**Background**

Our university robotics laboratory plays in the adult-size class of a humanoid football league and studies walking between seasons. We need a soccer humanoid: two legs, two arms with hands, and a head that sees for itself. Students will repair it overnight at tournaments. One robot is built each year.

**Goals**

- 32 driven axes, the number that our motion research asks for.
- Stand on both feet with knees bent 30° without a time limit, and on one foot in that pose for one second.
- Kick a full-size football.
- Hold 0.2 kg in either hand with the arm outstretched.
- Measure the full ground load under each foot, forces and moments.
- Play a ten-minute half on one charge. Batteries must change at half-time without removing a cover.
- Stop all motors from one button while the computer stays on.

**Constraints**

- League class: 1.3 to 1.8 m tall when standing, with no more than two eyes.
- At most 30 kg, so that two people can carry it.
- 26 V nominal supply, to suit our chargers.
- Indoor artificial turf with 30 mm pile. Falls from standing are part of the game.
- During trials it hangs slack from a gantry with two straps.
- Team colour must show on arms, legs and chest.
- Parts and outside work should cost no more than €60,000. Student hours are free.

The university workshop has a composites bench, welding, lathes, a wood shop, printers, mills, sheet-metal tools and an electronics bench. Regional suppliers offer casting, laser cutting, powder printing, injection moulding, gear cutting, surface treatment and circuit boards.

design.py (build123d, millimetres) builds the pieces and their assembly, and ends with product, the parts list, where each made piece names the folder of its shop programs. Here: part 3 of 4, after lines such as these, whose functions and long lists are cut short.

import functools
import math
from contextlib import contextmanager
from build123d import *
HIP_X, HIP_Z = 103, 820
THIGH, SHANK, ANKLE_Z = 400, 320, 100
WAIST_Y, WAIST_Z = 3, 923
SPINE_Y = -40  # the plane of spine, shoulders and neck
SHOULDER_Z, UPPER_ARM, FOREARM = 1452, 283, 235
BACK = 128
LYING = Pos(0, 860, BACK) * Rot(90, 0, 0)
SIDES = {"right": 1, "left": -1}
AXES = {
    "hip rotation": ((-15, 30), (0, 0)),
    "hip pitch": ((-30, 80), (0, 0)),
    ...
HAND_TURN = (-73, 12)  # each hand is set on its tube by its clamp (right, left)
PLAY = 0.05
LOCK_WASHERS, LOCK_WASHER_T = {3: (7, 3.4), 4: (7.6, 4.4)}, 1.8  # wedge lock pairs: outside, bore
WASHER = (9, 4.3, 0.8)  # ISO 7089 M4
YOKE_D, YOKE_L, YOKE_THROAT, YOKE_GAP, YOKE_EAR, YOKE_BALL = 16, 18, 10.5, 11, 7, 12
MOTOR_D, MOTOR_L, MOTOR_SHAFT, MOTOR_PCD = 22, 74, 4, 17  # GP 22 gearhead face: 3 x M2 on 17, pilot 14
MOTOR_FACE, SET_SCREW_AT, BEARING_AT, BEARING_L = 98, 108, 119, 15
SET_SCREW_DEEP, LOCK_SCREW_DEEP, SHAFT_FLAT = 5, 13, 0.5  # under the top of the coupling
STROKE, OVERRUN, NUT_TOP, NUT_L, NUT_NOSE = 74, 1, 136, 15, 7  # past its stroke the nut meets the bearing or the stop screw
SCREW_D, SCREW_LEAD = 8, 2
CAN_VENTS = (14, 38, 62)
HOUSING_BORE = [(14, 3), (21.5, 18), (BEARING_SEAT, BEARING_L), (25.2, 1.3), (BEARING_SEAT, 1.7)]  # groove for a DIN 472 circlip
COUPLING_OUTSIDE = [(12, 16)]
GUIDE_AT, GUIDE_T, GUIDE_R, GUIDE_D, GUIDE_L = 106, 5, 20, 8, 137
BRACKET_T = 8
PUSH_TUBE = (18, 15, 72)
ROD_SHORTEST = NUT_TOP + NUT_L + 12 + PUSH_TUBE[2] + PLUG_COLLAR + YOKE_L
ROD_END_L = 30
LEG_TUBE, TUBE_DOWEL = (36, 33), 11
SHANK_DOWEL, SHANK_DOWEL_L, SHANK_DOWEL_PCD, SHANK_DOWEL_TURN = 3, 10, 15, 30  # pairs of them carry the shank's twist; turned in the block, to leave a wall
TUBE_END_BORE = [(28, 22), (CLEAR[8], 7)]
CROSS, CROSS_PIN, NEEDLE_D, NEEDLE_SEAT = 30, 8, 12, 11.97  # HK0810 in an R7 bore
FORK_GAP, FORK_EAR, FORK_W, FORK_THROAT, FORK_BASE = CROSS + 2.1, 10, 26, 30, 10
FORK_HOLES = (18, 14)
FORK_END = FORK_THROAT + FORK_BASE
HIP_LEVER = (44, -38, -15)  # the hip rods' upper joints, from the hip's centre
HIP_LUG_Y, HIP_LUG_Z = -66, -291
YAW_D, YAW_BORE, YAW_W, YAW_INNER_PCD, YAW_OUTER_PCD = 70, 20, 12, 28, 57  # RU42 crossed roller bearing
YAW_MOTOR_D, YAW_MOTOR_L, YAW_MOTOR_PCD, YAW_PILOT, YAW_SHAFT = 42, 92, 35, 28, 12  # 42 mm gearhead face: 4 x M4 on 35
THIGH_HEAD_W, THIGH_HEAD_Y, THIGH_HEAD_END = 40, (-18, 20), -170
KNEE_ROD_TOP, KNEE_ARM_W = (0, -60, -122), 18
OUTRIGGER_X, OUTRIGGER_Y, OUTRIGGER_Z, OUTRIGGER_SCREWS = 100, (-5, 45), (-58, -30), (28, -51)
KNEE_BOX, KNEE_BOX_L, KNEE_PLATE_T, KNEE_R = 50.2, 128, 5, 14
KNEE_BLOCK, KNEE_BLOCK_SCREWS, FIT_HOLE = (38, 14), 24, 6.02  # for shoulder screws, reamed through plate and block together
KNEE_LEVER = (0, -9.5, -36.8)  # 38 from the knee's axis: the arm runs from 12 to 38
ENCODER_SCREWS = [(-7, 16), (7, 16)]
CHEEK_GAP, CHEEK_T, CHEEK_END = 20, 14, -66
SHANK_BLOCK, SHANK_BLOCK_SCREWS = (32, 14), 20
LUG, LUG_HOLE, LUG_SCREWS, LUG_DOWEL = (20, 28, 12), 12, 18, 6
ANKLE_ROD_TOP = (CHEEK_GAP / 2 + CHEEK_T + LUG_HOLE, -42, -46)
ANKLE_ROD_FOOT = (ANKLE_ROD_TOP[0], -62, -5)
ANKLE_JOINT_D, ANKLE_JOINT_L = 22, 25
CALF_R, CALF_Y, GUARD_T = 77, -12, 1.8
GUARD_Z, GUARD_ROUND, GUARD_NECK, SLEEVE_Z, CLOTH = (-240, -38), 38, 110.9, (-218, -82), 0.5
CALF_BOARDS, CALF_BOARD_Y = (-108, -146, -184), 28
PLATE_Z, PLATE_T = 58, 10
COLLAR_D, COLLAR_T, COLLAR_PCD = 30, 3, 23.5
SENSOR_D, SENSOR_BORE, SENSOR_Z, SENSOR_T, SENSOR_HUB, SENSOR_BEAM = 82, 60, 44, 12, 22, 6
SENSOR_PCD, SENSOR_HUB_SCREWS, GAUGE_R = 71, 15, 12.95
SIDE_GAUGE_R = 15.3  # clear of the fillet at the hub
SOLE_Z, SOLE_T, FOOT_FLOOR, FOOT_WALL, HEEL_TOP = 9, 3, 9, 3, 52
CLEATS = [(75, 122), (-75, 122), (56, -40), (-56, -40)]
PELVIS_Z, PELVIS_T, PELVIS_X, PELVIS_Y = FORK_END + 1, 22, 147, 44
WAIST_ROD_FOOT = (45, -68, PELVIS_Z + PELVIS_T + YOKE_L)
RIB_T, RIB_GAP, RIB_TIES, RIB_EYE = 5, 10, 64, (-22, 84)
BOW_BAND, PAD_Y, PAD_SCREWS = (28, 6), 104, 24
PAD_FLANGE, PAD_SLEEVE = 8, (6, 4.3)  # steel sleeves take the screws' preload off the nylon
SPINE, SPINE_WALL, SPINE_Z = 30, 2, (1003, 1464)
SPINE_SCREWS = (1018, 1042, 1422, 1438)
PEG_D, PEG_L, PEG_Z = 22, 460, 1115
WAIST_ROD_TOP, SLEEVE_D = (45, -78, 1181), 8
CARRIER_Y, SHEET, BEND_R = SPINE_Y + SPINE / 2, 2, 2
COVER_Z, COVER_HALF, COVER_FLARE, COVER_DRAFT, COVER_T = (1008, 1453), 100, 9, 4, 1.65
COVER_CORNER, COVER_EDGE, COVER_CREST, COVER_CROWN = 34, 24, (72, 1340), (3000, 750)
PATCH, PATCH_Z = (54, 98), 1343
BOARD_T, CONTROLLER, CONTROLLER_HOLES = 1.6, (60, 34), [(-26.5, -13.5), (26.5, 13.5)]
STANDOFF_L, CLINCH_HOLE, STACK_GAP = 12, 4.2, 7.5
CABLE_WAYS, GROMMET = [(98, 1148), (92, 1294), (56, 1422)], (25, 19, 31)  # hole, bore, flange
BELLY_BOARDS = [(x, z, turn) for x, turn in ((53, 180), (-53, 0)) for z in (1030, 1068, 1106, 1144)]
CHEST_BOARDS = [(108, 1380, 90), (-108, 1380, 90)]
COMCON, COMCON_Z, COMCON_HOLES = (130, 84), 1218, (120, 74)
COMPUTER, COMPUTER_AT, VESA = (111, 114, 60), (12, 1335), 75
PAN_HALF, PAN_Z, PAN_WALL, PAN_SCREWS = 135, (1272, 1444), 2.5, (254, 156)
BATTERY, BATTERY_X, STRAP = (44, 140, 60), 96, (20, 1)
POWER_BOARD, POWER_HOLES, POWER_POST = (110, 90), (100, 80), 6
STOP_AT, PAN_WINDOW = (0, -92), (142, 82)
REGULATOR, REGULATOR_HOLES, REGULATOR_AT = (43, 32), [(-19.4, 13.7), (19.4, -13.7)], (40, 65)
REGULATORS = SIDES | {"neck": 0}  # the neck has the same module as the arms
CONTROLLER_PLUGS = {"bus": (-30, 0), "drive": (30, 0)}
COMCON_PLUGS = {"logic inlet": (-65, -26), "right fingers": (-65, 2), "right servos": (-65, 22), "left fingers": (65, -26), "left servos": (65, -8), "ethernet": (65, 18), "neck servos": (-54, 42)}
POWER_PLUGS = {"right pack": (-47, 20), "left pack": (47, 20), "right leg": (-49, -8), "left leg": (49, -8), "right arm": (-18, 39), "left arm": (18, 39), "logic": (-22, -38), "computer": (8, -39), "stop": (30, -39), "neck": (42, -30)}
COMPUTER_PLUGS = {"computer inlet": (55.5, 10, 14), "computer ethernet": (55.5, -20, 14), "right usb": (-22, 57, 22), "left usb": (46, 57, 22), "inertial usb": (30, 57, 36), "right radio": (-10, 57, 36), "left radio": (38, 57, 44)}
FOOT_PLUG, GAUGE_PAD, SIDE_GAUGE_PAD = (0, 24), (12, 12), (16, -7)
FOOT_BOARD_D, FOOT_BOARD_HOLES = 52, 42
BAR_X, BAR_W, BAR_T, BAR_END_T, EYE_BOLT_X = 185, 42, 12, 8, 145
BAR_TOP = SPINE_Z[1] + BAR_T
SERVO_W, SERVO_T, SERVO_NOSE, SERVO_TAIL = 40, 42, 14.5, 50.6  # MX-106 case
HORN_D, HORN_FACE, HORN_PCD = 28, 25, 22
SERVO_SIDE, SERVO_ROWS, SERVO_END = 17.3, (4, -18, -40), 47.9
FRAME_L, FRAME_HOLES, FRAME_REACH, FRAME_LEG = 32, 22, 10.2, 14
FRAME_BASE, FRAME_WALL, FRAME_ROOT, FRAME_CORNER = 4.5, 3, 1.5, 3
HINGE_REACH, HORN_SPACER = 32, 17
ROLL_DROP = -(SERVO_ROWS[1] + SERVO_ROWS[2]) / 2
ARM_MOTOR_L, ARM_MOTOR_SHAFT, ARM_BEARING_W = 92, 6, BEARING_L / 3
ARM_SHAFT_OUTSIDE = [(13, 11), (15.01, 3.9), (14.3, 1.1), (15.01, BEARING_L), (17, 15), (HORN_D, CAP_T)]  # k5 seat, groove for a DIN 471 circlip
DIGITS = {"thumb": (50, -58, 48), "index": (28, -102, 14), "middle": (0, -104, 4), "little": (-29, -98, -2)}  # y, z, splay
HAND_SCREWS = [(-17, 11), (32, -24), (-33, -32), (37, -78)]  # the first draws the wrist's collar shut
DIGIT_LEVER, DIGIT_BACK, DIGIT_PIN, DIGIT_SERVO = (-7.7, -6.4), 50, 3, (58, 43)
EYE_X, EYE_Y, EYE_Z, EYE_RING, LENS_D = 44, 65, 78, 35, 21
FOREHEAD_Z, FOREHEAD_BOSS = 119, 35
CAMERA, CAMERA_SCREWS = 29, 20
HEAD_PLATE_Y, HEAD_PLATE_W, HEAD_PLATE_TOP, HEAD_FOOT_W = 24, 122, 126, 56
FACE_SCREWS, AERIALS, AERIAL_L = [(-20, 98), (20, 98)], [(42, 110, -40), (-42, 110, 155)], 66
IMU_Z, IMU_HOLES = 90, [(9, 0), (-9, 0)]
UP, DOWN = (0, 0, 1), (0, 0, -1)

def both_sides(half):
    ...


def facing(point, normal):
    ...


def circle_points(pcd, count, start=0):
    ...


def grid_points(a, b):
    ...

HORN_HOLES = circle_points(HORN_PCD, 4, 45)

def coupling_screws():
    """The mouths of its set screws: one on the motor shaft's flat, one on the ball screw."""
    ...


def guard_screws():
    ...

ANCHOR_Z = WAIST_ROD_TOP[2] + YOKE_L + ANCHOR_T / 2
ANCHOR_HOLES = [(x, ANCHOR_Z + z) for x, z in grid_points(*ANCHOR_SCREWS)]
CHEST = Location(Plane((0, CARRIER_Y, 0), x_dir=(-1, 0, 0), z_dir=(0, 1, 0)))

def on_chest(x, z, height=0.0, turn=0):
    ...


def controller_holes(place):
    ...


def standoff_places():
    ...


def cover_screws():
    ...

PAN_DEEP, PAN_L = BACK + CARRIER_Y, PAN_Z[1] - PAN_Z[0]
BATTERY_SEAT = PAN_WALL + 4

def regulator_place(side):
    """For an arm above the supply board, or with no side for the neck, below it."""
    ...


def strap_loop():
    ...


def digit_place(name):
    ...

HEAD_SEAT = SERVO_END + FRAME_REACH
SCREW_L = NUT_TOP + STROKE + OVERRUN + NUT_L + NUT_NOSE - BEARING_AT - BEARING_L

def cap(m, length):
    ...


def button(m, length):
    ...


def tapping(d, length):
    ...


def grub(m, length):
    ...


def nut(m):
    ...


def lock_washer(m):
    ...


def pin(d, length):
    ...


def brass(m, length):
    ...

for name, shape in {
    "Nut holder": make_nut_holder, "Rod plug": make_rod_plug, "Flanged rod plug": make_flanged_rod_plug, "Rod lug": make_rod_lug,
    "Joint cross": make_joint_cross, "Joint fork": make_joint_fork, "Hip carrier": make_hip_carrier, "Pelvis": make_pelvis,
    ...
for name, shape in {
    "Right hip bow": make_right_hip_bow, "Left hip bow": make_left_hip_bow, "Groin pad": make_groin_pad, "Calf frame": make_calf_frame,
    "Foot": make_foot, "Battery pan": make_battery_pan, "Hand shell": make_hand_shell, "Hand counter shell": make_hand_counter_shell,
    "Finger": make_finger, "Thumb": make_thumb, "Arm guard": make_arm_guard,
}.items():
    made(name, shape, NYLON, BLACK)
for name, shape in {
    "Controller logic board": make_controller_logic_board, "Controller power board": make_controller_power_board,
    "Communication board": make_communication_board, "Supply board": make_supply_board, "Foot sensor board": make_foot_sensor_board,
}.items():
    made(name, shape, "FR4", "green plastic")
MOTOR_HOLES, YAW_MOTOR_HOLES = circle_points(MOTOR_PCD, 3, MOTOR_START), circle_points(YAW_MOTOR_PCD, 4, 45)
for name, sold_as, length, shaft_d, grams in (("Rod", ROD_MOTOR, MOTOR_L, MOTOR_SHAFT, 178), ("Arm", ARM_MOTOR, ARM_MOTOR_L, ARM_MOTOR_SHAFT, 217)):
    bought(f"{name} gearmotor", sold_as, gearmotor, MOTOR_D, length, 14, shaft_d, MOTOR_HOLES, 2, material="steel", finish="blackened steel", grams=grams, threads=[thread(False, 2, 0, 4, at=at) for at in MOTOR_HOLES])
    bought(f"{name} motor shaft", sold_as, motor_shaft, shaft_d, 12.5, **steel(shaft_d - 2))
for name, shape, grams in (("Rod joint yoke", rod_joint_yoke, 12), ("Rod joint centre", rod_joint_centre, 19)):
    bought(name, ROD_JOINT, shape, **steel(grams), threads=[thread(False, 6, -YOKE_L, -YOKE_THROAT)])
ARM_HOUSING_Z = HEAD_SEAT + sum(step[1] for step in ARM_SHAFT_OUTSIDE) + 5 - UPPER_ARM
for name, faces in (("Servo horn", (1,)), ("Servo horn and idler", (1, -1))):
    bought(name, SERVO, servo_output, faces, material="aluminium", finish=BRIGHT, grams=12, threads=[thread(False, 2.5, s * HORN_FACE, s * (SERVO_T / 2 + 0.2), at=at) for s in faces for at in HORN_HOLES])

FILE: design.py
# ================================================================ putting it together
class Robot:
    """Collects copies, bodies, joints and the order of assembly while the limbs are put together."""

    def __init__(self):
        self.places, self.bodies, self.steps = {}, {"pelvis": []}, [[]]
        self.joins, self.joints, self.loops, self.couples, self.drives, self.tools, self.cables = ([] for _ in range(7))
        self.frames, self.ports = {}, {}

    def copy(self, piece, place, body):
        self.places.setdefault(piece, []).append(place)
        name = f"{piece}-{len(self.places[piece])}"
        self.bodies.setdefault(body, []).append(name)
        return name

    def step(self, names, way, travel=60, **more):
        self.steps[-1].append({"put": names, "from": way, "travel": travel, **more})

    def put(self, piece, place, body, way=UP, travel=60, on=None, by=None, **more):
        """One copy, which comes from a direction in its own frame, and is joined to another if 'on' names it."""
        name = self.copy(piece, place, body)
        self.step([name], towards(place, way), travel, **more)
        if on:
            self.joins.append([name, on, by])
        return name

    def each(self, piece, places, body, way=UP, travel=40, on=None, by=None):
        """Screws, pins and the like: those that point the same way go in together."""
        names, ways = [self.copy(piece, place, body) for place in places], [towards(place, way) for place in places]
        for direction in dict.fromkeys(ways):
            self.step([name for name, other in zip(names, ways) if other == direction], direction, travel)
        self.joins += [[name, on, by] for name in names if on]
        return names

    def unit(self, parts, way, travel=100):
        """The parts of one bought unit."""
        names = [self.copy(*part) for part in parts]
        self.step(names, towards(parts[0][1], way), travel)
        return names

    @contextmanager
    def group(self, name, frame, way=UP, travel=150):
        self.steps.append([])
        yield
        steps = self.steps.pop()
        self.steps[-1].append({"group": name, "steps": steps})
        self.step(["@" + name], towards(frame, way), travel)

    def joint(self, name, kind, on, moves, frame, axis, limits=None):
        self.joints.append({"name": name, "type": kind, "on": on, "moves": moves, "at": spot(frame), "axis": towards(frame, axis), **({"range": limits} if limits else {})})

    def axis(self, name, kind, side, on, moves, frame, axis):
        """One of the 32 axes; gives the frame of the link that it moves."""
        (low, high), now = AXES[kind][0], AXES[kind][1][side < 0]
        self.joint(name, "hinge", on, moves, frame, axis, [low - now, high - now])
        self.frames[moves] = frame * Rot(*(now * a for a in axis))
        return self.frames[moves]

    def port(self, name, body, frame, point, way):
        """Where a cable ends, and the way that it leaves."""
        self.ports[name] = [body, spot(frame, *point), towards(frame, way)]

    def cable(self, d, finish, stops):
        """From port to port; at each stop between them it heads midway between the way in and the way out."""
        points = [Vector(stop[1]) for stop in stops]
        heading = [((c - b).normalized() + (b - a).normalized()).normalized() for a, b, c in zip(points, points[1:], points[2:])]
        ways = [stops[0][2], *[[round(v, 3) for v in way] for way in heading], [-v for v in stops[-1][2]]]
        self.cables.append({"d": d, "finish": finish, "through": [[stop[0], stop[1], way] for stop, way in zip(stops, ways)]})

    def drive(self, joint, by, rated, peak, speed, **more):
        # After the losses in gear and screw a rod gives 500 N, and 2000 N for two seconds, on a lever that changes as it moves: hip, ankle and waist are rated near upright, the knee bent
        self.drives.append({"joint": joint, "by": by, "rated": rated, "peak": peak, "speed": speed, "brake": False, **more})


def spot(frame, *point):
    return tuple(round(v, 4) for v in (frame * Pos(*point) if point else frame).position)


def towards(frame, way):
    return tuple(round(v, 5) + 0.0 for v in (frame * Pos(Vector(way).normalized())).position - frame.position)


def at_points(frame, points, z=0.0, turn=Rot()):
    return [frame * Pos(x, y, z) * turn for x, y in points]


FLIP, ALONG_X, SIDEWAYS = Rot(180, 0, 0), Rot(0, 90, 0), Location(Plane.YZ)


def locked_screws(r, screw, m, length, seats, body):
    """Through a thin wall a screw stretches too little to keep its preload, so it sits on a lock washer."""
    r.each(lock_washer(m), seats, body)
    r.each(screw(m, length), [place * Pos(0, 0, LOCK_WASHER_T) for place in seats], body)


def gear_unit(r, face, body, rotor, motor):
    """Housing and gearmotor; 'face' lies on the gearhead's face."""
    base = r.put("Drive housing", face, body)
    unit = r.unit([(f"{motor} gearmotor", face, body), (f"{motor} motor shaft", face, rotor)], UP)
    r.each(cap(2, 6), at_points(face, MOTOR_HOLES, -HOUSING_BORE[0][1], FLIP), body, travel=50)
    return base, unit


def screw_rod(r, name, upper, upper_body, lower, lower_body, guide, vent=90, twin=False, rod_end=False, way=(0, -1, 0), travel=150):
    """One of the twelve drives, between two joint centres; 'guide' turns its guide rods about its axis."""
    line = upper.position - lower.position
    across = Vector(towards(upper, (1, 0, 0)))
    top = Location(Plane(upper.position, x_dir=across - line * across.dot(line) / line.dot(line), z_dir=line))
    out = line.length - ROD_SHORTEST - (ROD_END_L - YOKE_L) * rod_end
    body, rotor, slider = f"{name} motor", f"{name} screw", f"{name} nut"
    down = lambda depth: top * Pos(0, 0, -depth) * Rot(0, 0, guide)
    face, nut_at, end, rods = down(MOTOR_FACE), NUT_TOP + out + NUT_L, top * Pos(0, 0, -line.length), 2 if twin else 1
    tube_end = nut_at + 12 + PUSH_TUBE[2]
    with r.group(name, upper, way, travel):
        housing, motor = gear_unit(r, face, body, rotor, "Rod")
        with r.group(f"{name} spindle", top, DOWN):
            base = down(BEARING_AT + BEARING_L)
            screw = r.unit([("Ball screw", base, rotor), ("Ball nut", down(nut_at - NUT_L), slider)], UP)
            bearing = r.unit([("Screw bearing outer ring", base, body), ("Screw bearing inner ring", base, rotor)], UP)
            r.put("Coupling", coupling := down(BEARING_AT - COUPLING_OUTSIDE[0][1]), rotor)
            r.put(grub(3, 3), coupling * coupling_screws()[1], rotor, travel=20)
            r.put("Stop screw", base * Pos(0, 0, -SCREW_L) * FLIP, rotor, travel=20)
        r.joins.append([bearing[0], housing, "press"])
        r.put("Bore circlip", base * Pos(0, 0, -1.25), body, DOWN, 120)
        r.put(grub(3, 4), coupling * coupling_screws()[0] * Pos(0, 0, -SHAFT_FLAT), rotor, travel=30)
        r.put("Twin guide plate" if twin else "Guide plate", down(GUIDE_AT + GUIDE_T), body, travel=100)
        r.put("Motor can", can := down(YOKE_L) * Rot(0, 0, vent), body, travel=110)
        with r.group(f"{name} push rod", top, DOWN, 200):
            holder = r.put("Nut holder", down(nut_at), slider)
            bracket = r.put("Twin nut bracket" if twin else "Nut bracket", down(nut_at + 3 + BRACKET_T), slider, DOWN, on=holder, by="glue")
            tube = r.put("Push tube", down(tube_end), slider, DOWN, on=holder, by="glue")
            r.put("Flanged rod plug" if twin else "Rod plug", down(tube_end), slider, DOWN, on=tube, by="glue")
            r.each("Guide rod", at_points(down(nut_at + 3 + BRACKET_T), circle_points(2 * GUIDE_R, rods)), slider, on=bracket, by="glue")
        r.unit([("Rod joint yoke", top * Rot(0, 0, 90), body), ("Rod joint centre", upper * FLIP, upper_body)], UP, 40)
        if rod_end:
            ends = r.unit([("Rod end", end, slider), ("Rod end ball", lower, lower_body)], DOWN, 40)
        else:
            clock = Rot(0, 0, 90 * twin)  # the pins lie in the order of the main joint's, or the rod would have to twist
            ends = r.unit([("Rod joint yoke", end * FLIP * Rot(0, 0, 90) * clock, slider), ("Rod joint centre", lower * clock, lower_body)], UP, 40)
    r.joint(f"{name} swing", "ball", upper_body, body, top, UP, [-85, 85])
    r.joint(f"{name} spin", "hinge", body, rotor, top, UP)
    r.joint(f"{name} stroke", "slide", body, slider, down(nut_at), DOWN, [round(-out, 2), round(STROKE - out, 2)])
    r.loops.append({"between": [slider, lower_body], "at": spot(lower), "axis": towards(lower, (1, 0, 0)), **({} if rod_end else {"type": "ball"})})
    r.couples.append({"follows": f"{name} spin", "drive": f"{name} stroke", "ratio": 360 / SCREW_LEAD, "between": screw, "unit": True})
    r.port(f"{name} lead", body, can, (MOTOR_D / 2, 0, -CAN_VENTS[0]), (1, 0, 0))
    return motor, ends


def joint_screw(r, centre, body, way, grip=LUG[2]):
    """Holds a rod's joint on its lug; 'way' leads from the joint's centre to the screw's head."""
    r.put(cap(6, grip + 6), centre * (FLIP if way == DOWN else Rot()) * Pos(0, 0, YOKE_L + grip), body, travel=grip + 28)


def fork_screws(r, fork, body):
    r.each(cap(4, 14), at_points(fork, grid_points(*FORK_HOLES), FORK_THROAT + 4.5, FLIP), body, travel=60)


def ear_places(fork, x):
    return [fork * Rot(0, s * 90, 0) * Pos(0, 0, x) for s in (1, -1)]


def needle_bearings(r, fork, body, piece):
    r.each("Needle bearing", ear_places(fork, FORK_GAP / 2), body, travel=14, on=piece, by="press")


def cross_pins(r, fork, body, cross):
    for place in ear_places(fork, CROSS / 2 + 0.025):
        r.step([r.copy("Thrust washer", place, body)], towards(fork, (0, 1, 0)), 26)
    r.each("Joint pin", ear_places(fork, FORK_GAP / 2 + FORK_EAR - 20), body, travel=24, on=cross, by="press")


def tube_end(r, base, body, host=None):
    """'base' lies on the host's face, z away from it."""
    if host:
        r.put(pin(4, 12), base * Pos(0, TUBE_DOWEL, -7), body, on=host, by="press")
    end = r.put("Tube end", base, body)
    r.put(cap(8, 18), base * Pos(0, 0, TUBE_END_BORE[1][1]), body)
    return end


def shank_dowels(r, face, body, host):
    """'face' lies on the host, z away from it."""
    r.each("Shank dowel", at_points(face, circle_points(SHANK_DOWEL_PCD, 2), -SHANK_DOWEL_L / 2), body, on=host, by="press")


def lug(r, centre, body, side, way, host):
    """A lug beside a plate, for the joint at 'centre'."""
    place = centre * (FLIP if way == UP else Rot()) * Rot(0, 0, 90 - 90 * side) * Pos(-LUG_HOLE, 0, -YOKE_L)
    r.put(pin(LUG_DOWEL, 10), place * Pos(-5, 0, -LUG[2] / 2) * ALONG_X, body, on=host, by="press")
    r.put("Rod lug", place, body, (1, 0, 0))
    r.each(cap(4, 25), [place * Pos(LUG[0], s * LUG_SCREWS / 2, -LUG[2] / 2) * ALONG_X for s in (1, -1)], body)


def controller(r, place, body, name):
    """Logic board under power board; 'place' lies on top of its two posts."""
    r.put("Controller logic board", place, body)
    r.each("Board spacer", controller_holes(place * Pos(0, 0, BOARD_T)), body)
    r.put("Controller power board", place * Pos(0, 0, BOARD_T + STACK_GAP), body)
    r.each(cap(2.5, 14), controller_holes(place * Pos(0, 0, 2 * BOARD_T + STACK_GAP)), body)
    for plug, (x, y) in CONTROLLER_PLUGS.items():
        r.port(f"{name} {plug}", body, place, (x, y, 2 * BOARD_T + STACK_GAP + 2.5), (x, 0, 0))


def foot(r, s, sole, body):
    base = SOLE_Z + SOLE_T
    with r.group(f"{s} ankle plate", sole, DOWN):
        r.put("Ankle plate", sole * Pos(0, 0, PLATE_Z), body)
        for side in (1, -1):
            boss = sole * Pos(side * ANKLE_ROD_FOOT[0], ANKLE_ROD_FOOT[1], ANKLE_Z + ANKLE_ROD_FOOT[2] - YOKE_L + COLLAR_T)
            r.put("Joint collar", boss, body)
            r.each(button(2.5, 8), at_points(boss, circle_points(COLLAR_PCD, 3, 90)), body)
    r.put(cap(8, 18), sole * Pos(0, 0, PLATE_Z + 9) * FLIP, body)
    for side in (1, -1):
        joint_screw(r, sole * Pos(side * ANKLE_ROD_FOOT[0], ANKLE_ROD_FOOT[1], ANKLE_Z + ANKLE_ROD_FOOT[2]), body, DOWN)
    with r.group(f"{s} foot sensor", sole, DOWN):
        sensor = r.put("Force sensor", sole * Pos(0, 0, SENSOR_Z), body)
        r.each("Strain gauges", [sole * Rot(0, 0, 90 * k) * Pos(GAUGE_R + 0.3, 0, SENSOR_Z + SENSOR_T) for k in range(4)], body, on=sensor, by="glue")
        r.each("Strain gauges", [sole * Rot(0, 0, 90 * k) * Pos(SIDE_GAUGE_R, -SENSOR_BEAM / 2, SENSOR_Z + SENSOR_T / 2) * Rot(90, 0, 0) for k in range(4)], body, travel=12, on=sensor, by="glue")
    r.each(cap(4, 22), at_points(sole, grid_points(SENSOR_HUB_SCREWS, SENSOR_HUB_SCREWS), SENSOR_Z, FLIP), body)
    with r.group(f"{s} foot", sole, DOWN):
        shell = r.put("Foot", sole, body)
        floor = base + FOOT_FLOOR
        r.put("Foot sensor board", sole * Pos(0, 0, floor + 3), body, travel=100)
        r.each(tapping(2.2, 6.5), at_points(sole, circle_points(FOOT_BOARD_HOLES, 2), floor + 3 + BOARD_T), body)
        r.put("Toe pad", sole * Pos(0, 0, floor), body, (0, 1, 0), 130, on=shell, by="glue")
        r.each("Cleat", at_points(sole, CLEATS, base), body, DOWN)
        r.each(nut(5), at_points(sole, CLEATS, floor), body)
    r.each(cap(4, 25), at_points(sole, circle_points(SENSOR_PCD, 4, 45), SENSOR_Z - 15, FLIP), body)
    r.port(f"{s} foot sensor", body, sole, (*FOOT_PLUG, floor + 3 + BOARD_T + 3), (0, 1, 0))
    for k in range(4):
        beam = sole * Rot(0, 0, 90 * k)
        lead = [(GAUGE_R + 1, 1, SENSOR_Z + SENSOR_T + 0.6), (GAUGE_R + 2, 5, SENSOR_Z + SENSOR_T), (GAUGE_R + 2, 9, SENSOR_Z + 4), (*GAUGE_PAD, floor + 3 + BOARD_T)]
        r.cable(0.8, "white plastic", [[body, spot(beam, *lead[0]), towards(beam, (0, 1, 0))], *[[body, spot(beam, *p)] for p in lead[1:3]], [body, spot(beam, *lead[3]), towards(beam, UP)]])
        lead = [(SIDE_GAUGE_R, -SENSOR_BEAM / 2 - 0.6, SENSOR_Z + SENSOR_T / 2 - 1), (SIDE_GAUGE_R, -SENSOR_BEAM / 2 - 2, SENSOR_Z - 4), (*SIDE_GAUGE_PAD, floor + 3 + BOARD_T)]
        r.cable(0.8, "white plastic", [[body, spot(beam, *lead[0]), towards(beam, DOWN)], [body, spot(beam, *lead[1])], [body, spot(beam, *lead[2]), towards(beam, UP)]])
    r.put("Sole", sole * Pos(0, 0, SOLE_Z), body, DOWN, on=shell, by="glue")


def hip_drive(r, s, side):
    hip, carrier = LYING * Pos(side * HIP_X, 0, HIP_Z), f"{s} hip carrier"
    at_carrier = r.axis(f"{s} hip rotation", "hip rotation", side, "pelvis", carrier, hip, (0, 0, -side))
    face, recess = hip * Pos(0, 0, PELVIS_Z + PELVIS_T), hip * Pos(0, 0, PELVIS_Z)
    motor = r.unit([("Hip gearmotor", face, "pelvis"), ("Hip motor shaft", at_carrier * Pos(0, 0, PELVIS_Z + PELVIS_T), carrier)], UP)
    r.each(cap(4, 12), at_points(recess, YAW_MOTOR_HOLES, YAW_W + 5, FLIP), "pelvis")
    r.unit([("Hip bearing outer ring", recess, "pelvis"), ("Hip bearing inner ring", at_carrier * Pos(0, 0, PELVIS_Z), carrier)], DOWN)
    r.each(cap(3, 16), at_points(recess, circle_points(YAW_OUTER_PCD, 6), 3.3, FLIP), "pelvis")
    r.drive(f"{s} hip rotation", motor, 15, 22.5, 215)
    r.port(f"{s} hip rotation lead", "pelvis", face, (0, YAW_MOTOR_D / 2, YAW_MOTOR_L - 22), (0, 1, 0))

def leg(r, s, side):
    carrier, cross, thigh, shank, ankle, sole = (f"{s} {link}" for link in ("hip carrier", "hip cross", "thigh", "shank", "ankle cross", "foot"))
    at_carrier = r.frames[carrier]
    at_cross = r.axis(f"{s} hip pitch", "hip pitch", side, carrier, cross, at_carrier, (1, 0, 0))
    at_thigh = r.axis(f"{s} hip roll", "hip roll", side, cross, thigh, at_cross, (0, -side, 0))
    knee = at_thigh * Pos(0, 0, -THIGH)
    at_shank = r.axis(f"{s} knee", "knee", side, thigh, shank, knee, (-1, 0, 0))
    centre = at_shank * Pos(0, 0, -SHANK)
    at_ankle = r.axis(f"{s} ankle pitch", "ankle pitch", side, shank, ankle, centre, (1, 0, 0))
    at_foot = r.axis(f"{s} ankle roll", "ankle roll", side, ankle, sole, at_ankle, (0, -side, 0))

    hip_rods, hip_lugs = [], [at_thigh * Pos(a * (KNEE_BOX / 2 + KNEE_PLATE_T + LUG_HOLE), HIP_LUG_Y, HIP_LUG_Z) for a in (side, -side)]
    with r.group(f"{s} hip carrier", at_carrier, DOWN):
        fork = r.put("Hip carrier", at_carrier, carrier)
        needle_bearings(r, at_carrier, carrier, fork)
        for a, which, lower in zip((side, -side), ("outer", "inner"), hip_lugs):
            anchor = at_carrier * Pos(a * HIP_LEVER[0], *HIP_LEVER[1:])
            hip_rods.append(screw_rod(r, f"{s} {which} hip rod", anchor, carrier, lower, thigh, -90, -90 * a, way=DOWN)[0])
            joint_screw(r, anchor, carrier, UP, FORK_END - 8 - HIP_LEVER[2] - YOKE_L)
    r.each(cap(3, 16), at_points(at_carrier, circle_points(YAW_INNER_PCD, 6, 30), FORK_THROAT + 3.5, FLIP), carrier, travel=60)
    block = r.put("Joint cross", at_cross, cross, DOWN)
    cross_pins(r, at_carrier, cross, block)

    lower_fork = at_thigh * FLIP * Rot(0, 0, 90)
    with r.group(f"{s} leg", at_thigh, DOWN):
        head = r.put("Thigh head", at_thigh, thigh)
        fork = r.put("Joint fork", lower_fork, thigh, DOWN)
        needle_bearings(r, lower_fork, thigh, fork)
        fork_screws(r, lower_fork, thigh)
        r.put(f"{s.title()} outrigger", at_thigh, thigh, (0, 1, 0))
        r.each(cap(4, 16), [at_thigh * facing((a * OUTRIGGER_SCREWS[0] / 2, THIGH_HEAD_Y[1] + 8, OUTRIGGER_SCREWS[1]), (0, 1, 0)) for a in (1, -1)], thigh)
        upper_end = tube_end(r, at_thigh * Pos(0, 0, THIGH_HEAD_END) * Rot(0, 180, 0), thigh, head)
        tube = r.put("Thigh tube", knee * Pos(0, 0, KNEE_BOX_L + 4), thigh, DOWN, on=upper_end, by="glue")
        with r.group(f"{s} knee block", knee, DOWN):
            top = knee * Pos(0, 0, KNEE_BOX_L)
            r.joins.append([tube_end(r, top, thigh, r.put("Knee block", top, thigh)), tube, "glue"])
        lever, anchor = at_shank * Pos(KNEE_LEVER), at_thigh * Pos(KNEE_ROD_TOP)
        knee_motor, (_, ball) = screw_rod(r, f"{s} knee rod", anchor, thigh, lever, shank, -90, 180, rod_end=True)
        joint_screw(r, anchor, thigh, UP)
        r.drive(f"{s} knee", knee_motor, 19, 76, 240)

        with r.group(f"{s} shank", at_shank, (0, 1, -1)):
            base = at_shank * Pos(0, 0, CHEEK_END) * Rot(0, 180, 0)
            seating = base * Rot(0, 0, SHANK_DOWEL_TURN)
            shank_dowels(r, seating, shank, r.put("Shank block", base, shank))
            cheeks, plates, inside = {}, {}, CHEEK_GAP / 2
            for a in (1, -1):
                cheeks[a] = r.put("Shank cheek", at_shank * Pos(a * (inside + CHEEK_T / 2) - CHEEK_T / 2, 0) * SIDEWAYS, shank, (0, 0, a))
            ties = [at_shank * Pos(0, a * SHANK_BLOCK_SCREWS / 2, CHEEK_END + SHANK_BLOCK[1] / 2) * ALONG_X for a in (1, -1)]
            r.each(cap(6, 55), [tie * Pos(0, 0, inside + CHEEK_T) for tie in ties], shank, travel=60)
            r.each(nut(6), [tie * FLIP * Pos(0, 0, inside + CHEEK_T) for tie in ties], shank)
            upper_end = tube_end(r, seating, shank)
            tube = r.put("Shank tube", centre * Pos(0, 0, ANKLE_JOINT_L + 4), shank, DOWN, on=upper_end, by="glue")
            with r.group(f"{s} calf frame", at_shank, DOWN, 260):
                frame = r.put("Calf frame", at_shank, shank)
                boards = [at_shank * Location(Plane((0, CALF_BOARD_Y + 4, z), x_dir=(-side, 0, 0), z_dir=(0, 1, 0))) for z in CALF_BOARDS]
                r.each(brass(2.5, 5), [hole for place in boards for hole in controller_holes(place)], shank, on=frame, by="press")
                for place, axis in zip(boards, ("knee rod", "inner ankle rod", "outer ankle rod")):
                    controller(r, place, shank, f"{s} {axis}")
            r.joins.append([frame, tube, "glue"])
            with r.group(f"{s} ankle joint", centre, DOWN):
                upper_yoke, _, lower_yoke = r.unit([("Ankle yoke", centre * FLIP, shank), ("Ankle cross", at_ankle, ankle), ("Ankle yoke", at_foot * Rot(0, 0, 90), sole)], UP)
                shank_dowels(r, centre * Pos(0, 0, ANKLE_JOINT_L), shank, upper_yoke)
                shank_dowels(r, at_foot * Rot(0, 0, 90) * FLIP * Pos(0, 0, ANKLE_JOINT_L), sole, lower_yoke)
                r.joins.append([tube_end(r, centre * Pos(0, 0, ANKLE_JOINT_L), shank), tube, "glue"])
        for a in (1, -1):
            r.step([r.copy("Rod end spacer", lever * Rot(0, a * 90, 0) * Pos(0, 0, 4.5), shank)], towards(at_shank, (0, 1, 0)), 40)
        r.joins.append([r.put("Lever pin", lever * ALONG_X * Pos(0, 0, -22.5), shank, on=cheeks[1], by="press"), cheeks[-1], "press"])
        for a, cheek in cheeks.items():
            outward = knee * Rot(0, a * 90, 0)
            with r.group(f"{s} knee plate {a}", outward):
                plates[a] = r.put("Knee plate", knee * Pos(a * (KNEE_BOX + KNEE_PLATE_T) / 2 - KNEE_PLATE_T / 2, 0) * SIDEWAYS, thigh)
                r.put("Knee bush", outward * Pos(0, 0, KNEE_BOX / 2), thigh, DOWN, on=plates[a], by="press")
            r.each("Shoulder screw", [knee * facing((a * (KNEE_BOX / 2 + KNEE_PLATE_T - 10), b * KNEE_BLOCK_SCREWS / 2, KNEE_BOX_L - KNEE_BLOCK[1] / 2), (a, 0, 0)) for b in (1, -1)], thigh)
            axle = r.put("Joint pin", outward * Pos(0, 0, inside + 0.5), shank, on=cheek, by="press")
            if a == -side:
                r.put("Encoder magnet", outward * Pos(0, 0, inside + 20.5), shank, on=axle, by="glue")
                case = knee * Location(Plane((a * (KNEE_BOX / 2 + KNEE_PLATE_T), 0, 0), x_dir=(0, a, 0), z_dir=(a, 0, 0)))
                r.put("Knee encoder", case, thigh)
                r.port(f"{s} knee encoder", thigh, case, (0, -11, 4), (0, -1, 0))
                r.each(cap(2.5, 12), at_points(case, ENCODER_SCREWS, 8), thigh)
        for a, lower in zip((side, -side), hip_lugs):
            lug(r, lower, thigh, a, DOWN, plates[a])
            lug(r, at_shank * Pos(a * ANKLE_ROD_TOP[0], *ANKLE_ROD_TOP[1:]), shank, a, UP, cheeks[a])
        motors = []
        for a, which in ((side, "outer"), (-side, "inner")):
            anchor = at_shank * Pos(a * ANKLE_ROD_TOP[0], *ANKLE_ROD_TOP[1:])
            motors.append(screw_rod(r, f"{s} {which} ankle rod", anchor, shank, at_foot * Pos(a * ANKLE_ROD_FOOT[0], *ANKLE_ROD_FOOT[1:]), sole, 90 - 35 * a, 90 * a, twin=True)[0])
            joint_screw(r, anchor, shank, UP)
        r.drive(f"{s} ankle pitch", motors[0], 62, 245, 150, **{"with": f"{s} ankle roll"})
        r.drive(f"{s} ankle roll", motors[1], 36, 140, 250, **{"with": f"{s} ankle pitch"})
        foot(r, s, at_foot * Pos(0, 0, -ANKLE_Z), sole)
        guard = r.put("Shin guard", at_shank * Pos(0, CALF_Y), shank, (0, 1, 0), 100)
        r.each(tapping(2.9, 9.5), [at_shank * place for place in guard_screws()], shank)
        r.put("Calf sleeve", at_shank * Pos(0, CALF_Y, SLEEVE_Z[0]), shank, on=guard, by="glue", in_place="wound")
    cross_pins(r, at_cross * FLIP * Rot(0, 0, 90), cross, block)
    for lower in hip_lugs:
        joint_screw(r, lower, thigh, DOWN)
    r.drive(f"{s} hip pitch", hip_rods[0], 37, 145, 240, **{"with": f"{s} hip roll"})
    r.drive(f"{s} hip roll", hip_rods[1], 44, 175, 210, **{"with": f"{s} hip pitch"})


def hip_guards(r):
    hips, body = LYING * Pos(0, 0, HIP_Z), "pelvis"
    seats = lambda y: [hips * facing((a * PAD_SCREWS / 2, PELVIS_Y + y, PELVIS_Z + PELVIS_T / 2), (0, 1, 0)) for a in (1, -1)]
    with r.group("groin pad", hips, (0, 1, 0)):
        pad = r.put("Groin pad", hips, body)
        r.each(brass(4, 6), [hips * facing((a * 33, PAD_Y, 18), (0, 1, 0)) for a in (1, -1)], body, on=pad, by="press")
        r.each("Pad sleeve", seats(0), body, on=pad, by="press")
    r.each("Washer M4", seats(PAD_FLANGE), body)
    r.each(cap(4, 16), seats(PAD_FLANGE + WASHER[2]), body)
    ties = [(a * RIB_TIES / 2, PELVIS_Z + PELVIS_T / 2) for a in (1, -1)]
    pitch = RIB_GAP + RIB_T
    for s, side in SIDES.items():
        across = lambda x, points: [hips * facing((side * (PELVIS_X + x), y, z), (side, 0, 0)) for y, z in points]
        for k in range(4):
            r.each("Rib spacer", across(k * pitch, ties + [RIB_EYE] * (k > 1)), body)
            if k == 1:
                r.put(f"{s.title()} hip bow", hips, body, (side, 1, 0))
            r.put("Hip rib" if k < 3 else "Outer hip rib", hips * Pos(side * (PELVIS_X + k * pitch + RIB_GAP + RIB_T / 2) - RIB_T / 2, 0) * SIDEWAYS, body, (0, 0, side))
        r.each(cap(5, 70), across(4 * pitch, ties), body, travel=90)
        r.each(cap(5, 55), across(4 * pitch, [RIB_EYE]), body, travel=90)
        r.put(nut(5), across(RIB_GAP, [RIB_EYE])[0] * FLIP, body, travel=10)
        r.put(cap(4, 16), hips * facing((side * 33, PAD_Y + 10, 18), (0, 1, 0)), body)


def servo(r, name, place, horn_place, case_body, horn_body, sockets, idler=True, way=(0, -1, 0)):
    """'sockets' says on which side of the case the bus comes in, and on which it goes on."""
    unit = r.unit([("Servo", place, case_body), ("Servo horn and idler" if idler else "Servo horn", horn_place, horn_body)], way)
    r.drive(name, unit, 2.5, 8.4, 270)
    for end, a, y in zip(("in", "out"), sockets, (-28, -14)):
        r.port(f"{name} {end}", case_body, place, (a * (SERVO_W / 2 - 2), y, 0), (a, 0, 0))


def base_screws(r, place, body, length=6, base=SHEET):
    r.each(cap(2.5, length), at_points(place, HORN_HOLES, base), body)


def frame_screws(r, place, body):
    r.each(button(2.5, 8), [place * facing((a * (SERVO_T / 2 + FRAME_WALL), b * FRAME_HOLES / 2, FRAME_REACH), (a, 0, 0)) for a in (1, -1) for b in (1, -1)], body, travel=12)


def horn_screws(r, place, body):
    for a in (1, -1):
        r.each(button(2.5, 5), at_points(place * Pos(0, 0, HINGE_REACH) * Rot(0, a * 90, 0), HORN_HOLES, HORN_FACE + SHEET), body, travel=12)


def hand(r, s, side, wrist, body):
    """The shell that takes the inserts lies open while the digits are laid in."""
    with r.group(f"{s} hand", wrist, DOWN):
        back = r.put("Hand counter shell", wrist, body)
        r.each(brass(3, 6), [wrist * Pos(0, y, z) * ALONG_X for y, z in HAND_SCREWS[1:]], body, on=back, by="press")
        r.put(brass(3, 6), wrist * Pos(-8, *HAND_SCREWS[0]) * Rot(0, -90, 0), body, on=back, by="press")
        for name in DIGITS:
            link, case, rod = f"{s} {name}", f"{s} {name} servo", f"{s} {name} rod"
            pivot = wrist * digit_place(name) * Rot(0, 0, 90 - 90 * side)
            at_digit = r.axis(link, name, side, body, link, pivot, (0, 1, 0))
            tail, lever = pivot * Pos(0, 0, DIGIT_BACK), at_digit * Pos(DIGIT_LEVER[0], 0, DIGIT_LEVER[1])
            line = (tail.inverse() * lever).position
            slant = tail * Rot(0, math.degrees(math.asin(-line.X / line.length)), 0)
            across = lambda place, length: place * Rot(90, 0, 0) * Pos(0, 0, -length / 2)
            with r.group(link, wrist, (1, 0, 0)):
                finger = r.put("Thumb" if name == "thumb" else "Finger", at_digit, link)
                unit = r.unit([("Linear servo", slant, case), ("Linear servo rod", slant * Pos(0, 0, -line.length), rod)], UP)
                r.put(pin(3, 14), across(lever, 14), link, on=finger, by="glue")
                r.put(pin(3, 24), across(pivot, 24), body)
                r.put(pin(3, 10), across(tail, 10), body)
            r.joint(f"{link} swing", "hinge", body, case, tail, (0, 1, 0), [-8, 8])
            r.joint(f"{link} stroke", "slide", case, rod, slant, UP, [round(line.length - end, 2) for end in DIGIT_SERVO])
            r.loops.append({"between": [rod, link], "at": spot(lever), "axis": towards(lever, (0, 1, 0))})
            r.drive(link, unit, 0.2, 0.38, 80)
            r.port(link, case, slant, (11, 0, -4.5), UP)
        r.put("Hand shell", wrist, body, (1, 0, 0))
        r.each(cap(3, 16), [wrist * Pos(8, y, z) * ALONG_X for y, z in HAND_SCREWS], body)
    r.tools.append({"on": back, "at": spot(wrist, -side * 30, 0, -110), "payload_kg": 0.2})
    r.frames[f"{s} hand"] = wrist
    return back


def cable_bush(r, place, body, host):
    r.put("Cable bush", place * Pos(0, 0, SHEET), body, travel=18, on=host, by="press")


def arm(r, s, side, trunk):
    link, upper, lower, fore = (f"{s} {part}" for part in ("shoulder", "upper arm", "elbow link", "forearm"))
    back = trunk * Pos(side * BAR_X, SPINE_Y, SHOULDER_Z)
    horn_x = SERVO_T / 2 + HORN_FACE
    reach = horn_x + HORN_SPACER + FRAME_REACH + SERVO_SIDE
    at_link = r.axis(f"{s} shoulder pitch", "shoulder pitch", side, "trunk", link, back, (1, 0, 0))
    roll = at_link * Pos(side * reach, 0, -ROLL_DROP)
    at_upper = r.axis(f"{s} shoulder roll", "shoulder roll", side, link, upper, roll, (0, -side, 0))
    at_lower = r.axis(f"{s} arm rotation", "arm rotation", side, upper, lower, at_upper, (0, 0, side))
    elbow = at_lower * Pos(0, 0, -UPPER_ARM)
    at_fore = r.axis(f"{s} elbow", "elbow", side, lower, fore, elbow, (1, 0, 0))
    outward = lambda x: Location(Plane((side * x, 0, 0), x_dir=(0, side, 0), z_dir=(side, 0, 0)))

    servo(r, f"{s} shoulder pitch", back * outward(SERVO_T / 2), at_link * outward(SERVO_T / 2), "trunk", link, (-side, -side), idler=False, way=UP)
    r.each(cap(2.5, 12), [back * facing((-side * BAR_END_T, a * SERVO_SIDE, z), (-side, 0, 0)) for a in (1, -1) for z in SERVO_ROWS[1:]], "trunk")
    frame = at_link * outward(horn_x + HORN_SPACER)
    r.put("Horn spacer", frame, link)
    r.put("Servo frame", frame, link)
    base_screws(r, frame, link, 25, FRAME_BASE)
    forward = Location(Plane((0, 0, 0), x_dir=(1, 0, 0), z_dir=(0, 1, 0)))
    with r.group(f"{s} arm", at_link, (side, 0, 0)):
        hinge, face = at_upper * Pos(0, 0, -HINGE_REACH) * Rot(0, 0, 90), at_lower * Pos(0, 0, ARM_HOUSING_Z)
        housing, motor = gear_unit(r, face, upper, lower, "Arm")
        r.drive(f"{s} arm rotation", motor, 3, 3.5, 300)
        r.port(f"{s} arm rotation lead", upper, face, (0, 0, ARM_MOTOR_L), UP)
        base = face * Pos(0, 0, MOTOR_FACE - BEARING_AT - BEARING_L)
        hub = at_lower * Pos(0, 0, ARM_HOUSING_Z - 5)
        with r.group(f"{s} arm shaft", face, DOWN):
            shaft = r.put("Arm shaft", hub, lower)
            r.put("Bore circlip", base * Pos(0, 0, -1.25), upper)
            for k in range(3):
                at = base * Pos(0, 0, k * ARM_BEARING_W)
                if k == 1:
                    r.put("Inner bearing spacer", at, lower)
                    r.put("Outer bearing spacer", at, upper)
                else:
                    outer, inner = r.unit([("Arm bearing outer ring", at, upper), ("Arm bearing inner ring", at, lower)], UP)
                    r.joins += [[outer, housing, "press"], [inner, shaft, "press"]]
            r.put("Shaft circlip", base * Pos(0, 0, BEARING_L + 0.05), lower)
            r.put(grub(4, 4), hub * Pos(ARM_SHAFT_OUTSIDE[0][0] / 2, 0, -SET_SCREW_DEEP) * ALONG_X, lower, travel=20)  # drawn tight later, through the housing
        end = r.put("Arm socket", face, upper, travel=120)
        tube = r.put("Upper arm tube", face, upper, travel=130, on=end, by="glue")
        guard = r.put("Arm guard", at_upper, upper, travel=180, on=tube, by="glue")
        r.put("Arm sleeve", at_upper, upper, DOWN, 180, on=guard, by="glue")
        plug = r.put("Upper arm cap", hinge, upper, on=tube, by="glue")
        r.put("Hinge bracket", hinge, upper)
        cable_bush(r, hinge, upper, plug)
        base_screws(r, hinge, upper)
        servo(r, f"{s} shoulder roll", roll * forward, at_upper * forward, link, upper, (side, side))
        horn_screws(r, hinge, upper)

        grip = elbow * Pos(0, 0, HEAD_SEAT) * FLIP
        r.put("Servo frame", grip, lower)
        base_screws(r, grip, lower, 12, FRAME_BASE)
        turned = Location(Plane((0, 0, 0), x_dir=(0, -side, 0), z_dir=(side, 0, 0)))
        servo(r, f"{s} elbow", elbow * turned, at_fore * turned, lower, fore, (side,), way=(0, 1, 0))
        frame_screws(r, grip, lower)
        hinge = at_fore * Pos(0, 0, -HINGE_REACH)
        with r.group(f"{s} forearm", at_fore, DOWN):
            plug = r.put("Forearm cap", hinge, fore)
            r.put("Hinge bracket", hinge, fore)
            cable_bush(r, hinge, fore, plug)
            base_screws(r, hinge, fore)
            tube = r.put("Forearm tube", at_fore * Pos(0, 0, -FOREARM), fore, DOWN, on=plug, by="glue")
            r.joins.append([hand(r, s, side, at_fore * Pos(0, 0, -FOREARM) * Rot(0, 0, side * HAND_TURN[side < 0]), fore), tube, "clamp"])
        horn_screws(r, hinge, fore)
    frame_screws(r, frame, link)


def head(r, at_neck, at_head):
    hinge = at_neck * Pos(0, 0, HORN_FACE)
    r.put("Hinge bracket", hinge, "neck")
    base_screws(r, hinge, "neck", 5)
    plate = lambda x, z, y=HEAD_PLATE_Y, way=1: at_head * Location(Plane((x, y, z), x_dir=(-way, 0, 0), z_dir=(0, way, 0)))
    behind = HEAD_PLATE_Y - SHEET
    with r.group("head", at_neck):
        r.put("Camera bracket", at_head, "head")
        grip = at_head * Pos(0, 0, HEAD_SEAT) * FLIP
        r.put("Servo frame", grip, "head")
        base_screws(r, grip, "head", 12, FRAME_BASE)
        r.each(nut(2.5), at_points(at_head, HORN_HOLES, HEAD_SEAT + SHEET), "head")
        for s, a in SIDES.items():
            r.put("Camera", plate(a * EYE_X, EYE_Z), "head")
            r.port(f"{s} camera", "head", plate(a * EYE_X, EYE_Z), (0, 0, 0), DOWN)
            r.each(cap(3, 6), [plate(a * EYE_X + x, EYE_Z + z, behind, -1) for x, z in grid_points(CAMERA_SCREWS, CAMERA_SCREWS)[::3]], "head")
        r.put("Inertial unit", plate(0, IMU_Z), "head")
        r.each(cap(2.5, 6), at_points(plate(0, IMU_Z), IMU_HOLES, BOARD_T), "head")
        r.each(nut(2.5), at_points(plate(0, IMU_Z, behind, -1), IMU_HOLES), "head")
        r.port("inertial unit", "head", plate(0, IMU_Z), (0, 0, 0), DOWN)
        for s, (x, z, turn) in zip(SIDES, AERIALS):
            r.port(f"{s} aerial", "head", plate(x, z), (0, 0, 6), UP)
            r.put("Aerial", plate(x, z, behind, -1) * Rot(0, 0, turn), "head")
            r.put("Aerial nut", plate(x, z), "head")
        with r.group("face", at_head, (0, 1, 0)):
            shell = r.put("Face shell", at_head, "head")
            r.each(brass(3, 6), [plate(x, z, way=-1) for x, z in FACE_SCREWS], "head", on=shell, by="press")
            r.each("Eye ring", [plate(a * EYE_X, EYE_Z, EYE_Y + 2) for a in (1, -1)], "head", on=shell, by="glue")
        r.each(cap(3, 6), [plate(x, z, behind, -1) for x, z in FACE_SCREWS], "head")
        r.put(cap(3, 40), plate(0, FOREHEAD_Z, HEAD_PLATE_Y + FOREHEAD_BOSS), "head")
        r.put(nut(3), plate(0, FOREHEAD_Z, behind, -1), "head")
        turned = Location(Plane((0, 0, 0), x_dir=(0, -1, 0), z_dir=(1, 0, 0)))
        servo(r, "neck tilt", at_head * turned, hinge * Pos(0, 0, HINGE_REACH) * turned, "head", "neck", (1,), way=(0, 1, 0))
        frame_screws(r, grip, "head")
    horn_screws(r, hinge, "neck")


def electronics(r, trunk):
    chest, body = trunk * CHEST, "trunk"
    r.each("Spine sleeve", [chest * on_chest(x, z, SPINE_WALL - SPINE) for x, z in ANCHOR_HOLES], body)
    with r.group("board carrier", chest):
        carrier = r.put("Board carrier", chest, body)
        r.each("Standoff", [chest * place for place in standoff_places()], body, DOWN, on=carrier, by="press")
        r.each("Clinch nut", [chest * place * FLIP * Pos(0, 0, COVER_T + 0.1 + SHEET) for place in cover_screws()], body, travel=10, on=carrier, by="press")
        r.each("Grommet", [chest * on_chest(x, z) for x, z in both_sides(CABLE_WAYS)], body, travel=20, on=carrier, by="snap")
        r.put("Computer", chest * on_chest(*COMPUTER_AT, SHEET), body)
        locked_screws(r, cap, 3, 8, at_points(chest * on_chest(*COMPUTER_AT), grid_points(VESA, VESA), 0, FLIP), body)
    r.each(button(4, 12), [chest * on_chest(0, z, SHEET) for z in SPINE_SCREWS], body)
    r.put("Waist anchor", trunk * Pos(0, SPINE_Y - SPINE / 2, ANCHOR_Z), body, (0, -1, 0))
    r.each(cap(5, 40), [chest * on_chest(x, z, SHEET) for x, z in ANCHOR_HOLES], body, travel=60)
    back_rods(r, trunk)
    pan = chest * on_chest(0, sum(PAN_Z) / 2, -PAN_DEEP)
    with r.group("battery pan", pan, DOWN):
        shell = r.put("Battery pan", pan, body)
        r.each(brass(3, 6), at_points(pan, grid_points(*PAN_SCREWS), PAN_DEEP) + at_points(pan, grid_points(*POWER_HOLES), PAN_WALL + POWER_POST), body, on=shell, by="press")
        r.put("Supply board", pan * Pos(0, 0, PAN_WALL + POWER_POST), body, travel=110)
        r.each(cap(3, 6), at_points(pan, grid_points(*POWER_HOLES), PAN_WALL + POWER_POST + BOARD_T), body)
        for s, a in REGULATORS.items():
            r.put("Arm regulator", module := pan * regulator_place(a), body, travel=110)
            r.each(tapping(2.2, 6.5), at_points(module, REGULATOR_HOLES, BOARD_T), body)
            r.port(f"{s} regulator in", body, module, ((a or 1) * 15, 0, 11), UP)
            r.port(f"{s} regulator out", body, module, (-(a or 1) * 15, 0, 11), UP)
        stop = pan * facing((-STOP_AT[0], PAN_L / 2, BACK + STOP_AT[1]), (0, 1, 0))
        r.put("Stop button", stop, body)
        r.put("Stop button nut", stop * Pos(0, 0, -PAN_WALL) * FLIP, body, travel=30)
    r.each(cap(3, 6), at_points(pan, grid_points(*PAN_SCREWS), PAN_DEEP + SHEET), body)
    for a in (1, -1):
        pack = r.put("Battery", pan * Pos(a * BATTERY_X, 0, BATTERY_SEAT), body, (a, 0, 0), 65)
        r.put("Battery strap", pan * Pos(a * BATTERY_X, 0, BATTERY_SEAT + BATTERY[2] - strap_loop()[1] / 2 + PLAY), body, on=pack, by="tie", in_place="tied")
    names = [f"{s} {axis}" for s in SIDES for axis in ("hip rotation", "outer hip rod", "inner hip rod", "waist rod")] + [f"{s} arm rotation" for s in SIDES]
    for (x, z, turn), name in zip(BELLY_BOARDS + CHEST_BOARDS, names):
        controller(r, chest * on_chest(x, z, STANDOFF_L, turn), body, name)
    comcon = chest * on_chest(0, COMCON_Z, STANDOFF_L)
    r.put("Communication board", comcon, body)
    for name, (x, y) in COMCON_PLUGS.items():
        r.port(name, body, comcon, (x, y, BOARD_T + 3), (x, 0, 0) if abs(x) == COMCON[0] / 2 else (0, y, 0))
    for name, at in POWER_PLUGS.items():
        r.port(name, body, pan, (*at, PAN_WALL + POWER_POST + BOARD_T + 6), UP)
    for name, (x, y, z) in COMPUTER_PLUGS.items():
        r.port(name, body, chest * on_chest(*COMPUTER_AT, SHEET), (x, y, z), (x, 0, 0) if x == COMPUTER[0] / 2 else (0, y, 0))
    r.port("stop button", body, stop, (0, 0, -28), DOWN)
    for s, a in SIDES.items():
        r.port(f"{s} battery", body, pan * Pos(-a * BATTERY_X, 0, BATTERY_SEAT), (a * BATTERY[0] / 2, 48, BATTERY[2] - 15), (a, 0, 0))
    r.each(cap(2.5, 6), at_points(comcon, grid_points(*COMCON_HOLES), BOARD_T), body)
    cover = r.put("Chest cover", chest, body, travel=110)
    r.each(button(3, 6), [chest * place for place in cover_screws()], body)
    r.put("Chest patch", chest * on_chest(0, PATCH_Z, COVER_CREST[0] - CARRIER_Y), body, on=cover, by="glue")


def upper_body(r):
    waist = LYING * Pos(0, WAIST_Y, WAIST_Z)
    at_cross = r.axis("waist pitch", "waist pitch", 1, "pelvis", "waist cross", waist, (-1, 0, 0))
    at_trunk = r.axis("waist roll", "waist roll", 1, "waist cross", "trunk", at_cross, (0, 1, 0))
    trunk = r.frames["trunk"] = at_trunk * Pos(0, -WAIST_Y, -WAIST_Z)
    lower_fork, upper_fork = waist * FLIP, at_trunk * Rot(0, 0, 90)
    with r.group("waist fork", waist):
        needle_bearings(r, lower_fork, "pelvis", r.put("Joint fork", lower_fork, "pelvis"))
    fork_screws(r, lower_fork, "pelvis")
    block = r.put("Joint cross", at_cross, "waist cross")
    cross_pins(r, lower_fork, "waist cross", block)
    bar = trunk * Pos(0, SPINE_Y, BAR_TOP)
    neck = bar * Pos(0, 0, SERVO_T / 2)
    at_neck = r.axis("neck pan", "neck pan", 1, "trunk", "neck", neck, (0, 0, 1))
    at_head = r.axis("neck tilt", "neck tilt", 1, "neck", "head", at_neck * Pos(0, 0, HORN_FACE + HINGE_REACH), (1, 0, 0))
    with r.group("trunk", at_trunk):
        r.put("Spine foot", at_trunk * Pos(0, 0, FORK_END), "trunk")
        needle_bearings(r, upper_fork, "trunk", r.put("Joint fork", upper_fork, "trunk", DOWN))
        fork_screws(r, upper_fork, "trunk")
        spine = r.put("Spine", trunk * Pos(0, SPINE_Y, SPINE_Z[0]), "trunk")
        r.put("Side pegs", trunk * Pos(-PEG_L / 2, SPINE_Y, PEG_Z) * ALONG_X, "trunk", travel=260, on=spine, by="glue")
        with r.group("shoulders", bar):
            r.put("Shoulder bar", bar, "trunk")
            r.each("Lifting eye", at_points(bar, [(EYE_BOLT_X, 0), (-EYE_BOLT_X, 0)]), "trunk")
            servo(r, "neck pan", neck, at_neck, "trunk", "neck", (-1, 1), idler=False, way=UP)
            r.each(cap(2.5, 16), at_points(bar, [(a * SERVO_SIDE, y) for a in (1, -1) for y in SERVO_ROWS[:2]], -BAR_T, FLIP), "trunk")
            for s, side in SIDES.items():
                arm(r, s, side, trunk)
            head(r, at_neck, at_head)
        locked_screws(r, button, 4, 12, [trunk * facing((0, SPINE_Y - SPINE / 2, z), (0, -1, 0)) for z in SPINE_SCREWS], "trunk")
    cross_pins(r, at_cross * Rot(0, 0, 90), "waist cross", block)
    return trunk


def back_rods(r, trunk):
    motors = []
    for s, side in SIDES.items():
        anchor, lower = trunk * Pos(side * WAIST_ROD_TOP[0], *WAIST_ROD_TOP[1:]), LYING * Pos(side * WAIST_ROD_FOOT[0], WAIST_ROD_FOOT[1], HIP_Z + WAIST_ROD_FOOT[2])
        motors.append(screw_rod(r, f"{s} waist rod", anchor, "trunk", lower, "pelvis", -90, 90 * side)[0])
        joint_screw(r, anchor, "trunk", UP)
        joint_screw(r, lower, "pelvis", DOWN)
    r.drive("waist pitch", motors[0], 67, 270, 130, **{"with": "waist roll"})
    r.drive("waist roll", motors[1], 44, 180, 200, **{"with": "waist pitch"})


def whole_robot():
    r = Robot()
    r.frames["pelvis"] = LYING
    r.put("Pelvis", LYING * Pos(0, 0, HIP_Z + PELVIS_Z), "pelvis")
    for s, side in SIDES.items():
        hip_drive(r, s, side)
    hip_guards(r)
    trunk = upper_body(r)
    electronics(r, trunk)
    for s, side in SIDES.items():
        leg(r, s, side)
    wiring(r)
    return r


# ================================================================ cables
# Rails, all from the supply board, which takes two 7-cell packs (22 to 29 V, 4 Ah), each through a 30 A fuse and a transistor that lets current only out until both packs are within 0.1 V, and again from every stop; the motor rail waits for that, as braking current returns to them:
# - motor rail, 26 V, 30 A, precharged, and switched by transistors that the stop button opens: the leg and arm buses
# - finger rail, 12 V, 5 A, made from the motor rail: through the communication board to the 8 finger servos
# - two arm rails and a neck rail, 12 V, 15 A, each from its regulator on the motor rail: 3, 3 and 2 servos of 5.2 A at stall; only RS-485 and ground come from the communication board
# - computer, 19 V, 3.5 A, and logic, 5 V, 3 A; both stay on at a stop, when the controllers short the motor windings
# A bus (motor rail on 2.5 mm2, logic and CAN in one sleeve) runs from controller to controller and on to the foot's sensor board.
# Each of the 16 brushless motors has a controller of its own (5 A, 30 A at the peak); one sleeve holds its phases, Hall sensors and encoder.
# The knee's encoder goes to the knee's controller; cameras, inertial unit and aerials go to the computer. There are no brakes, and no fan but the computer's own.
# Across the joints a cable hangs free, in a loop with slack for their whole ranges; a loop is drawn with the link that it lies beside.
# Cables end in plugs and are tied to their links at the other points of their ways; plugs and ties are not drawn
BUS, DRIVE, SIGNAL, THIN = (5, "black rubber"), (4, "black rubber"), (3, "black rubber"), (2, "black rubber")
RED, THIN_RED, WHITE, GREY = (6, "red rubber"), (3, "red rubber"), (3, "white rubber"), (4, "grey rubber")
PAIRED_CABLES = [  # size, from, to, and its way on the right-hand side, link by link
    (RED, "battery", "pack", [("trunk", [(46, -67, 1409), (29, -48, 1394), (30, -48, 1369), (39, -67, 1357)])]),
    (THIN_RED, "arm", "regulator in", [("trunk", [(18, -96, 1402), (22, -94, 1416)])]),
    (DRIVE, "regulator out", "shoulder pitch in", [("trunk", [(58, -78, 1425), (80, -52, 1418), (130, -52, 1410), (160, -76, 1410), (190, -88, 1418), (205, -76, 1423)])]),
    (BUS, "leg", "waist rod bus", [("trunk", [(53, -85, 1343), (70, -58, 1322), (87, -41, 1307), (96, -25, 1296), (102, 3, 1269), (92, 15, 1200), (62, 20, 1178), (6, 20, 1180), (-2, 8, 1157)])]),
    (BUS, "waist rod bus", "inner hip rod bus", [("trunk", [(6, 0, 1134), (6, 0, 1116)])]),
    (BUS, "inner hip rod bus", "outer hip rod bus", [("trunk", [(6, 0, 1096), (6, 0, 1078)])]),
    (BUS, "outer hip rod bus", "hip rotation bus", [("trunk", [(6, 0, 1058), (6, 0, 1040)])]),
    (BUS, "hip rotation bus", "knee rod bus", [("trunk", [(1, 14, 1025), (9, 38, 1011), (44, 50, 998)]), ("trunk loop", [(104, 62, 992)]), ("pelvis loop", [(190, 72, 962), (226, 92, 885), (204, 102, 810)]), ("thigh", [(62, 59, -61), (34, 24, -140), (31, 6, -240), (39, 4, -320)]), ("thigh loop", [(38, 3, -385)]), ("shank loop", [(36, -1, -36)]), ("shank", [(44, 4, -70), (53, 20, -92), (47, 38, -105)])]),
    (DRIVE, "knee rod bus", "inner ankle rod bus", [("shank", [(48, 40, -118), (48, 40, -136)])]),
    (DRIVE, "inner ankle rod bus", "outer ankle rod bus", [("shank", [(48, 40, -156), (48, 40, -174)])]),
    (SIGNAL, "outer ankle rod bus", "foot sensor", [("shank", [(46, 40, -200), (29, 34, -233)]), ("shank loop", [(40, 52, -258), (56, 48, -294)]), ("foot loop", [(26, 32, -10), (3, 47, -38)]), ("foot", [(0, 52, -61), (0, 39, -70)])]),
    (DRIVE, "waist rod drive", "waist rod lead", [("trunk", [(101, -11, 1146), (97, -47, 1148), (79, -70, 1149)])]),
    (DRIVE, "inner hip rod drive", "inner hip rod lead", [("trunk", [(102, 6, 1092), (93, 18, 1039)]), ("trunk loop", [(77, 3, 992)]), ("pelvis loop", [(80, -52, 954), (88, -92, 894), (94, -92, 826), (95, -60, 786)])]),
    (DRIVE, "outer hip rod drive", "outer hip rod lead", [("trunk", [(97, -2, 1059), (89, -12, 1012), (90, -15, 996)]), ("pelvis loop", [(105, -40, 980), (124, -84, 952), (126, -108, 884), (118, -98, 818), (112, -58, 784)])]),
    (THIN_RED, "hip rotation drive", "hip rotation lead", [("trunk", [(94, 3, 1023)]), ("trunk loop", [(88, 14, 1002)]), ("pelvis loop", [(74, 32, 984), (78, 46, 964), (98, 42, 953)])]),
    (DRIVE, "knee rod drive", "knee rod lead", [("shank", [(-45, 39, -104), (-49, 20, -92), (-41, 2, -69)]), ("shank loop", [(-37, -4, -36)]), ("thigh loop", [(-45, -2, -385)]), ("thigh", [(-40, 0, -320), (-28, -9, -240), (-20, -21, -191), (-5, -26, -159)])]),
    (THIN, "knee rod drive", "knee encoder", [("shank", [(-41, 44, -100), (-34, 32, -75)]), ("shank loop", [(-24, 36, -52), (-28, 28, -28), (-33, 8, -28)])]),
    (DRIVE, "inner ankle rod drive", "inner ankle rod lead", [("shank", [(-47, 34, -142), (-39, 7, -128), (-18, -14, -105), (-15, -26, -87)])]),
    (DRIVE, "outer ankle rod drive", "outer ankle rod lead", [("shank", [(-47, 34, -182), (-38, 4, -172), (-18, -19, -152), (0, -26, -122), (10, -27, -90)])]),
    (BUS, "arm", "arm rotation bus", [("trunk", [(23, -86, 1400), (43, -51, 1418), (59, -23, 1424), (76, 5, 1408), (71, 22, 1357), (80, 15, 1332), (98, 6, 1331)])]),
    (SIGNAL, "arm rotation drive", "arm rotation lead", [("trunk", [(118, 0, 1426), (144, -14, 1430)]), ("trunk loop", [(151, -39, 1414), (168, -52, 1370), (204, -50, 1352)]), ("upper arm loop", [(-46, -2, -36), (-24, 0, -22), (-7, 0, -22)]), ("upper arm", [(0, 0, -34), (0, 0, -60)])]),
    (SIGNAL, "servos", "shoulder pitch in", [("trunk", [(96, -8, 1241), (120, -10, 1290), (135, -9, 1360), (141, -8, 1409), (152, -24, 1424), (161, -57, 1421), (181, -77, 1422), (200, -74, 1424)])]),
    (DRIVE, "shoulder pitch out", "shoulder roll in", [("trunk loop", [(211, -80, 1445)]), ("shoulder loop", [(60, -53, 16), (110, -41, 24), (130, -13, 8)])]),
    (SIGNAL, "shoulder roll out", "elbow in", [("shoulder loop", [(130, -8, -22)]), ("upper arm loop", [(41, -23, -21)]), ("upper arm", [(22, -21, -62), (12, -22, -120), (10, -22, -189)]), ("elbow link loop", [(4, -30, -220), (1, -42, -248)])]),
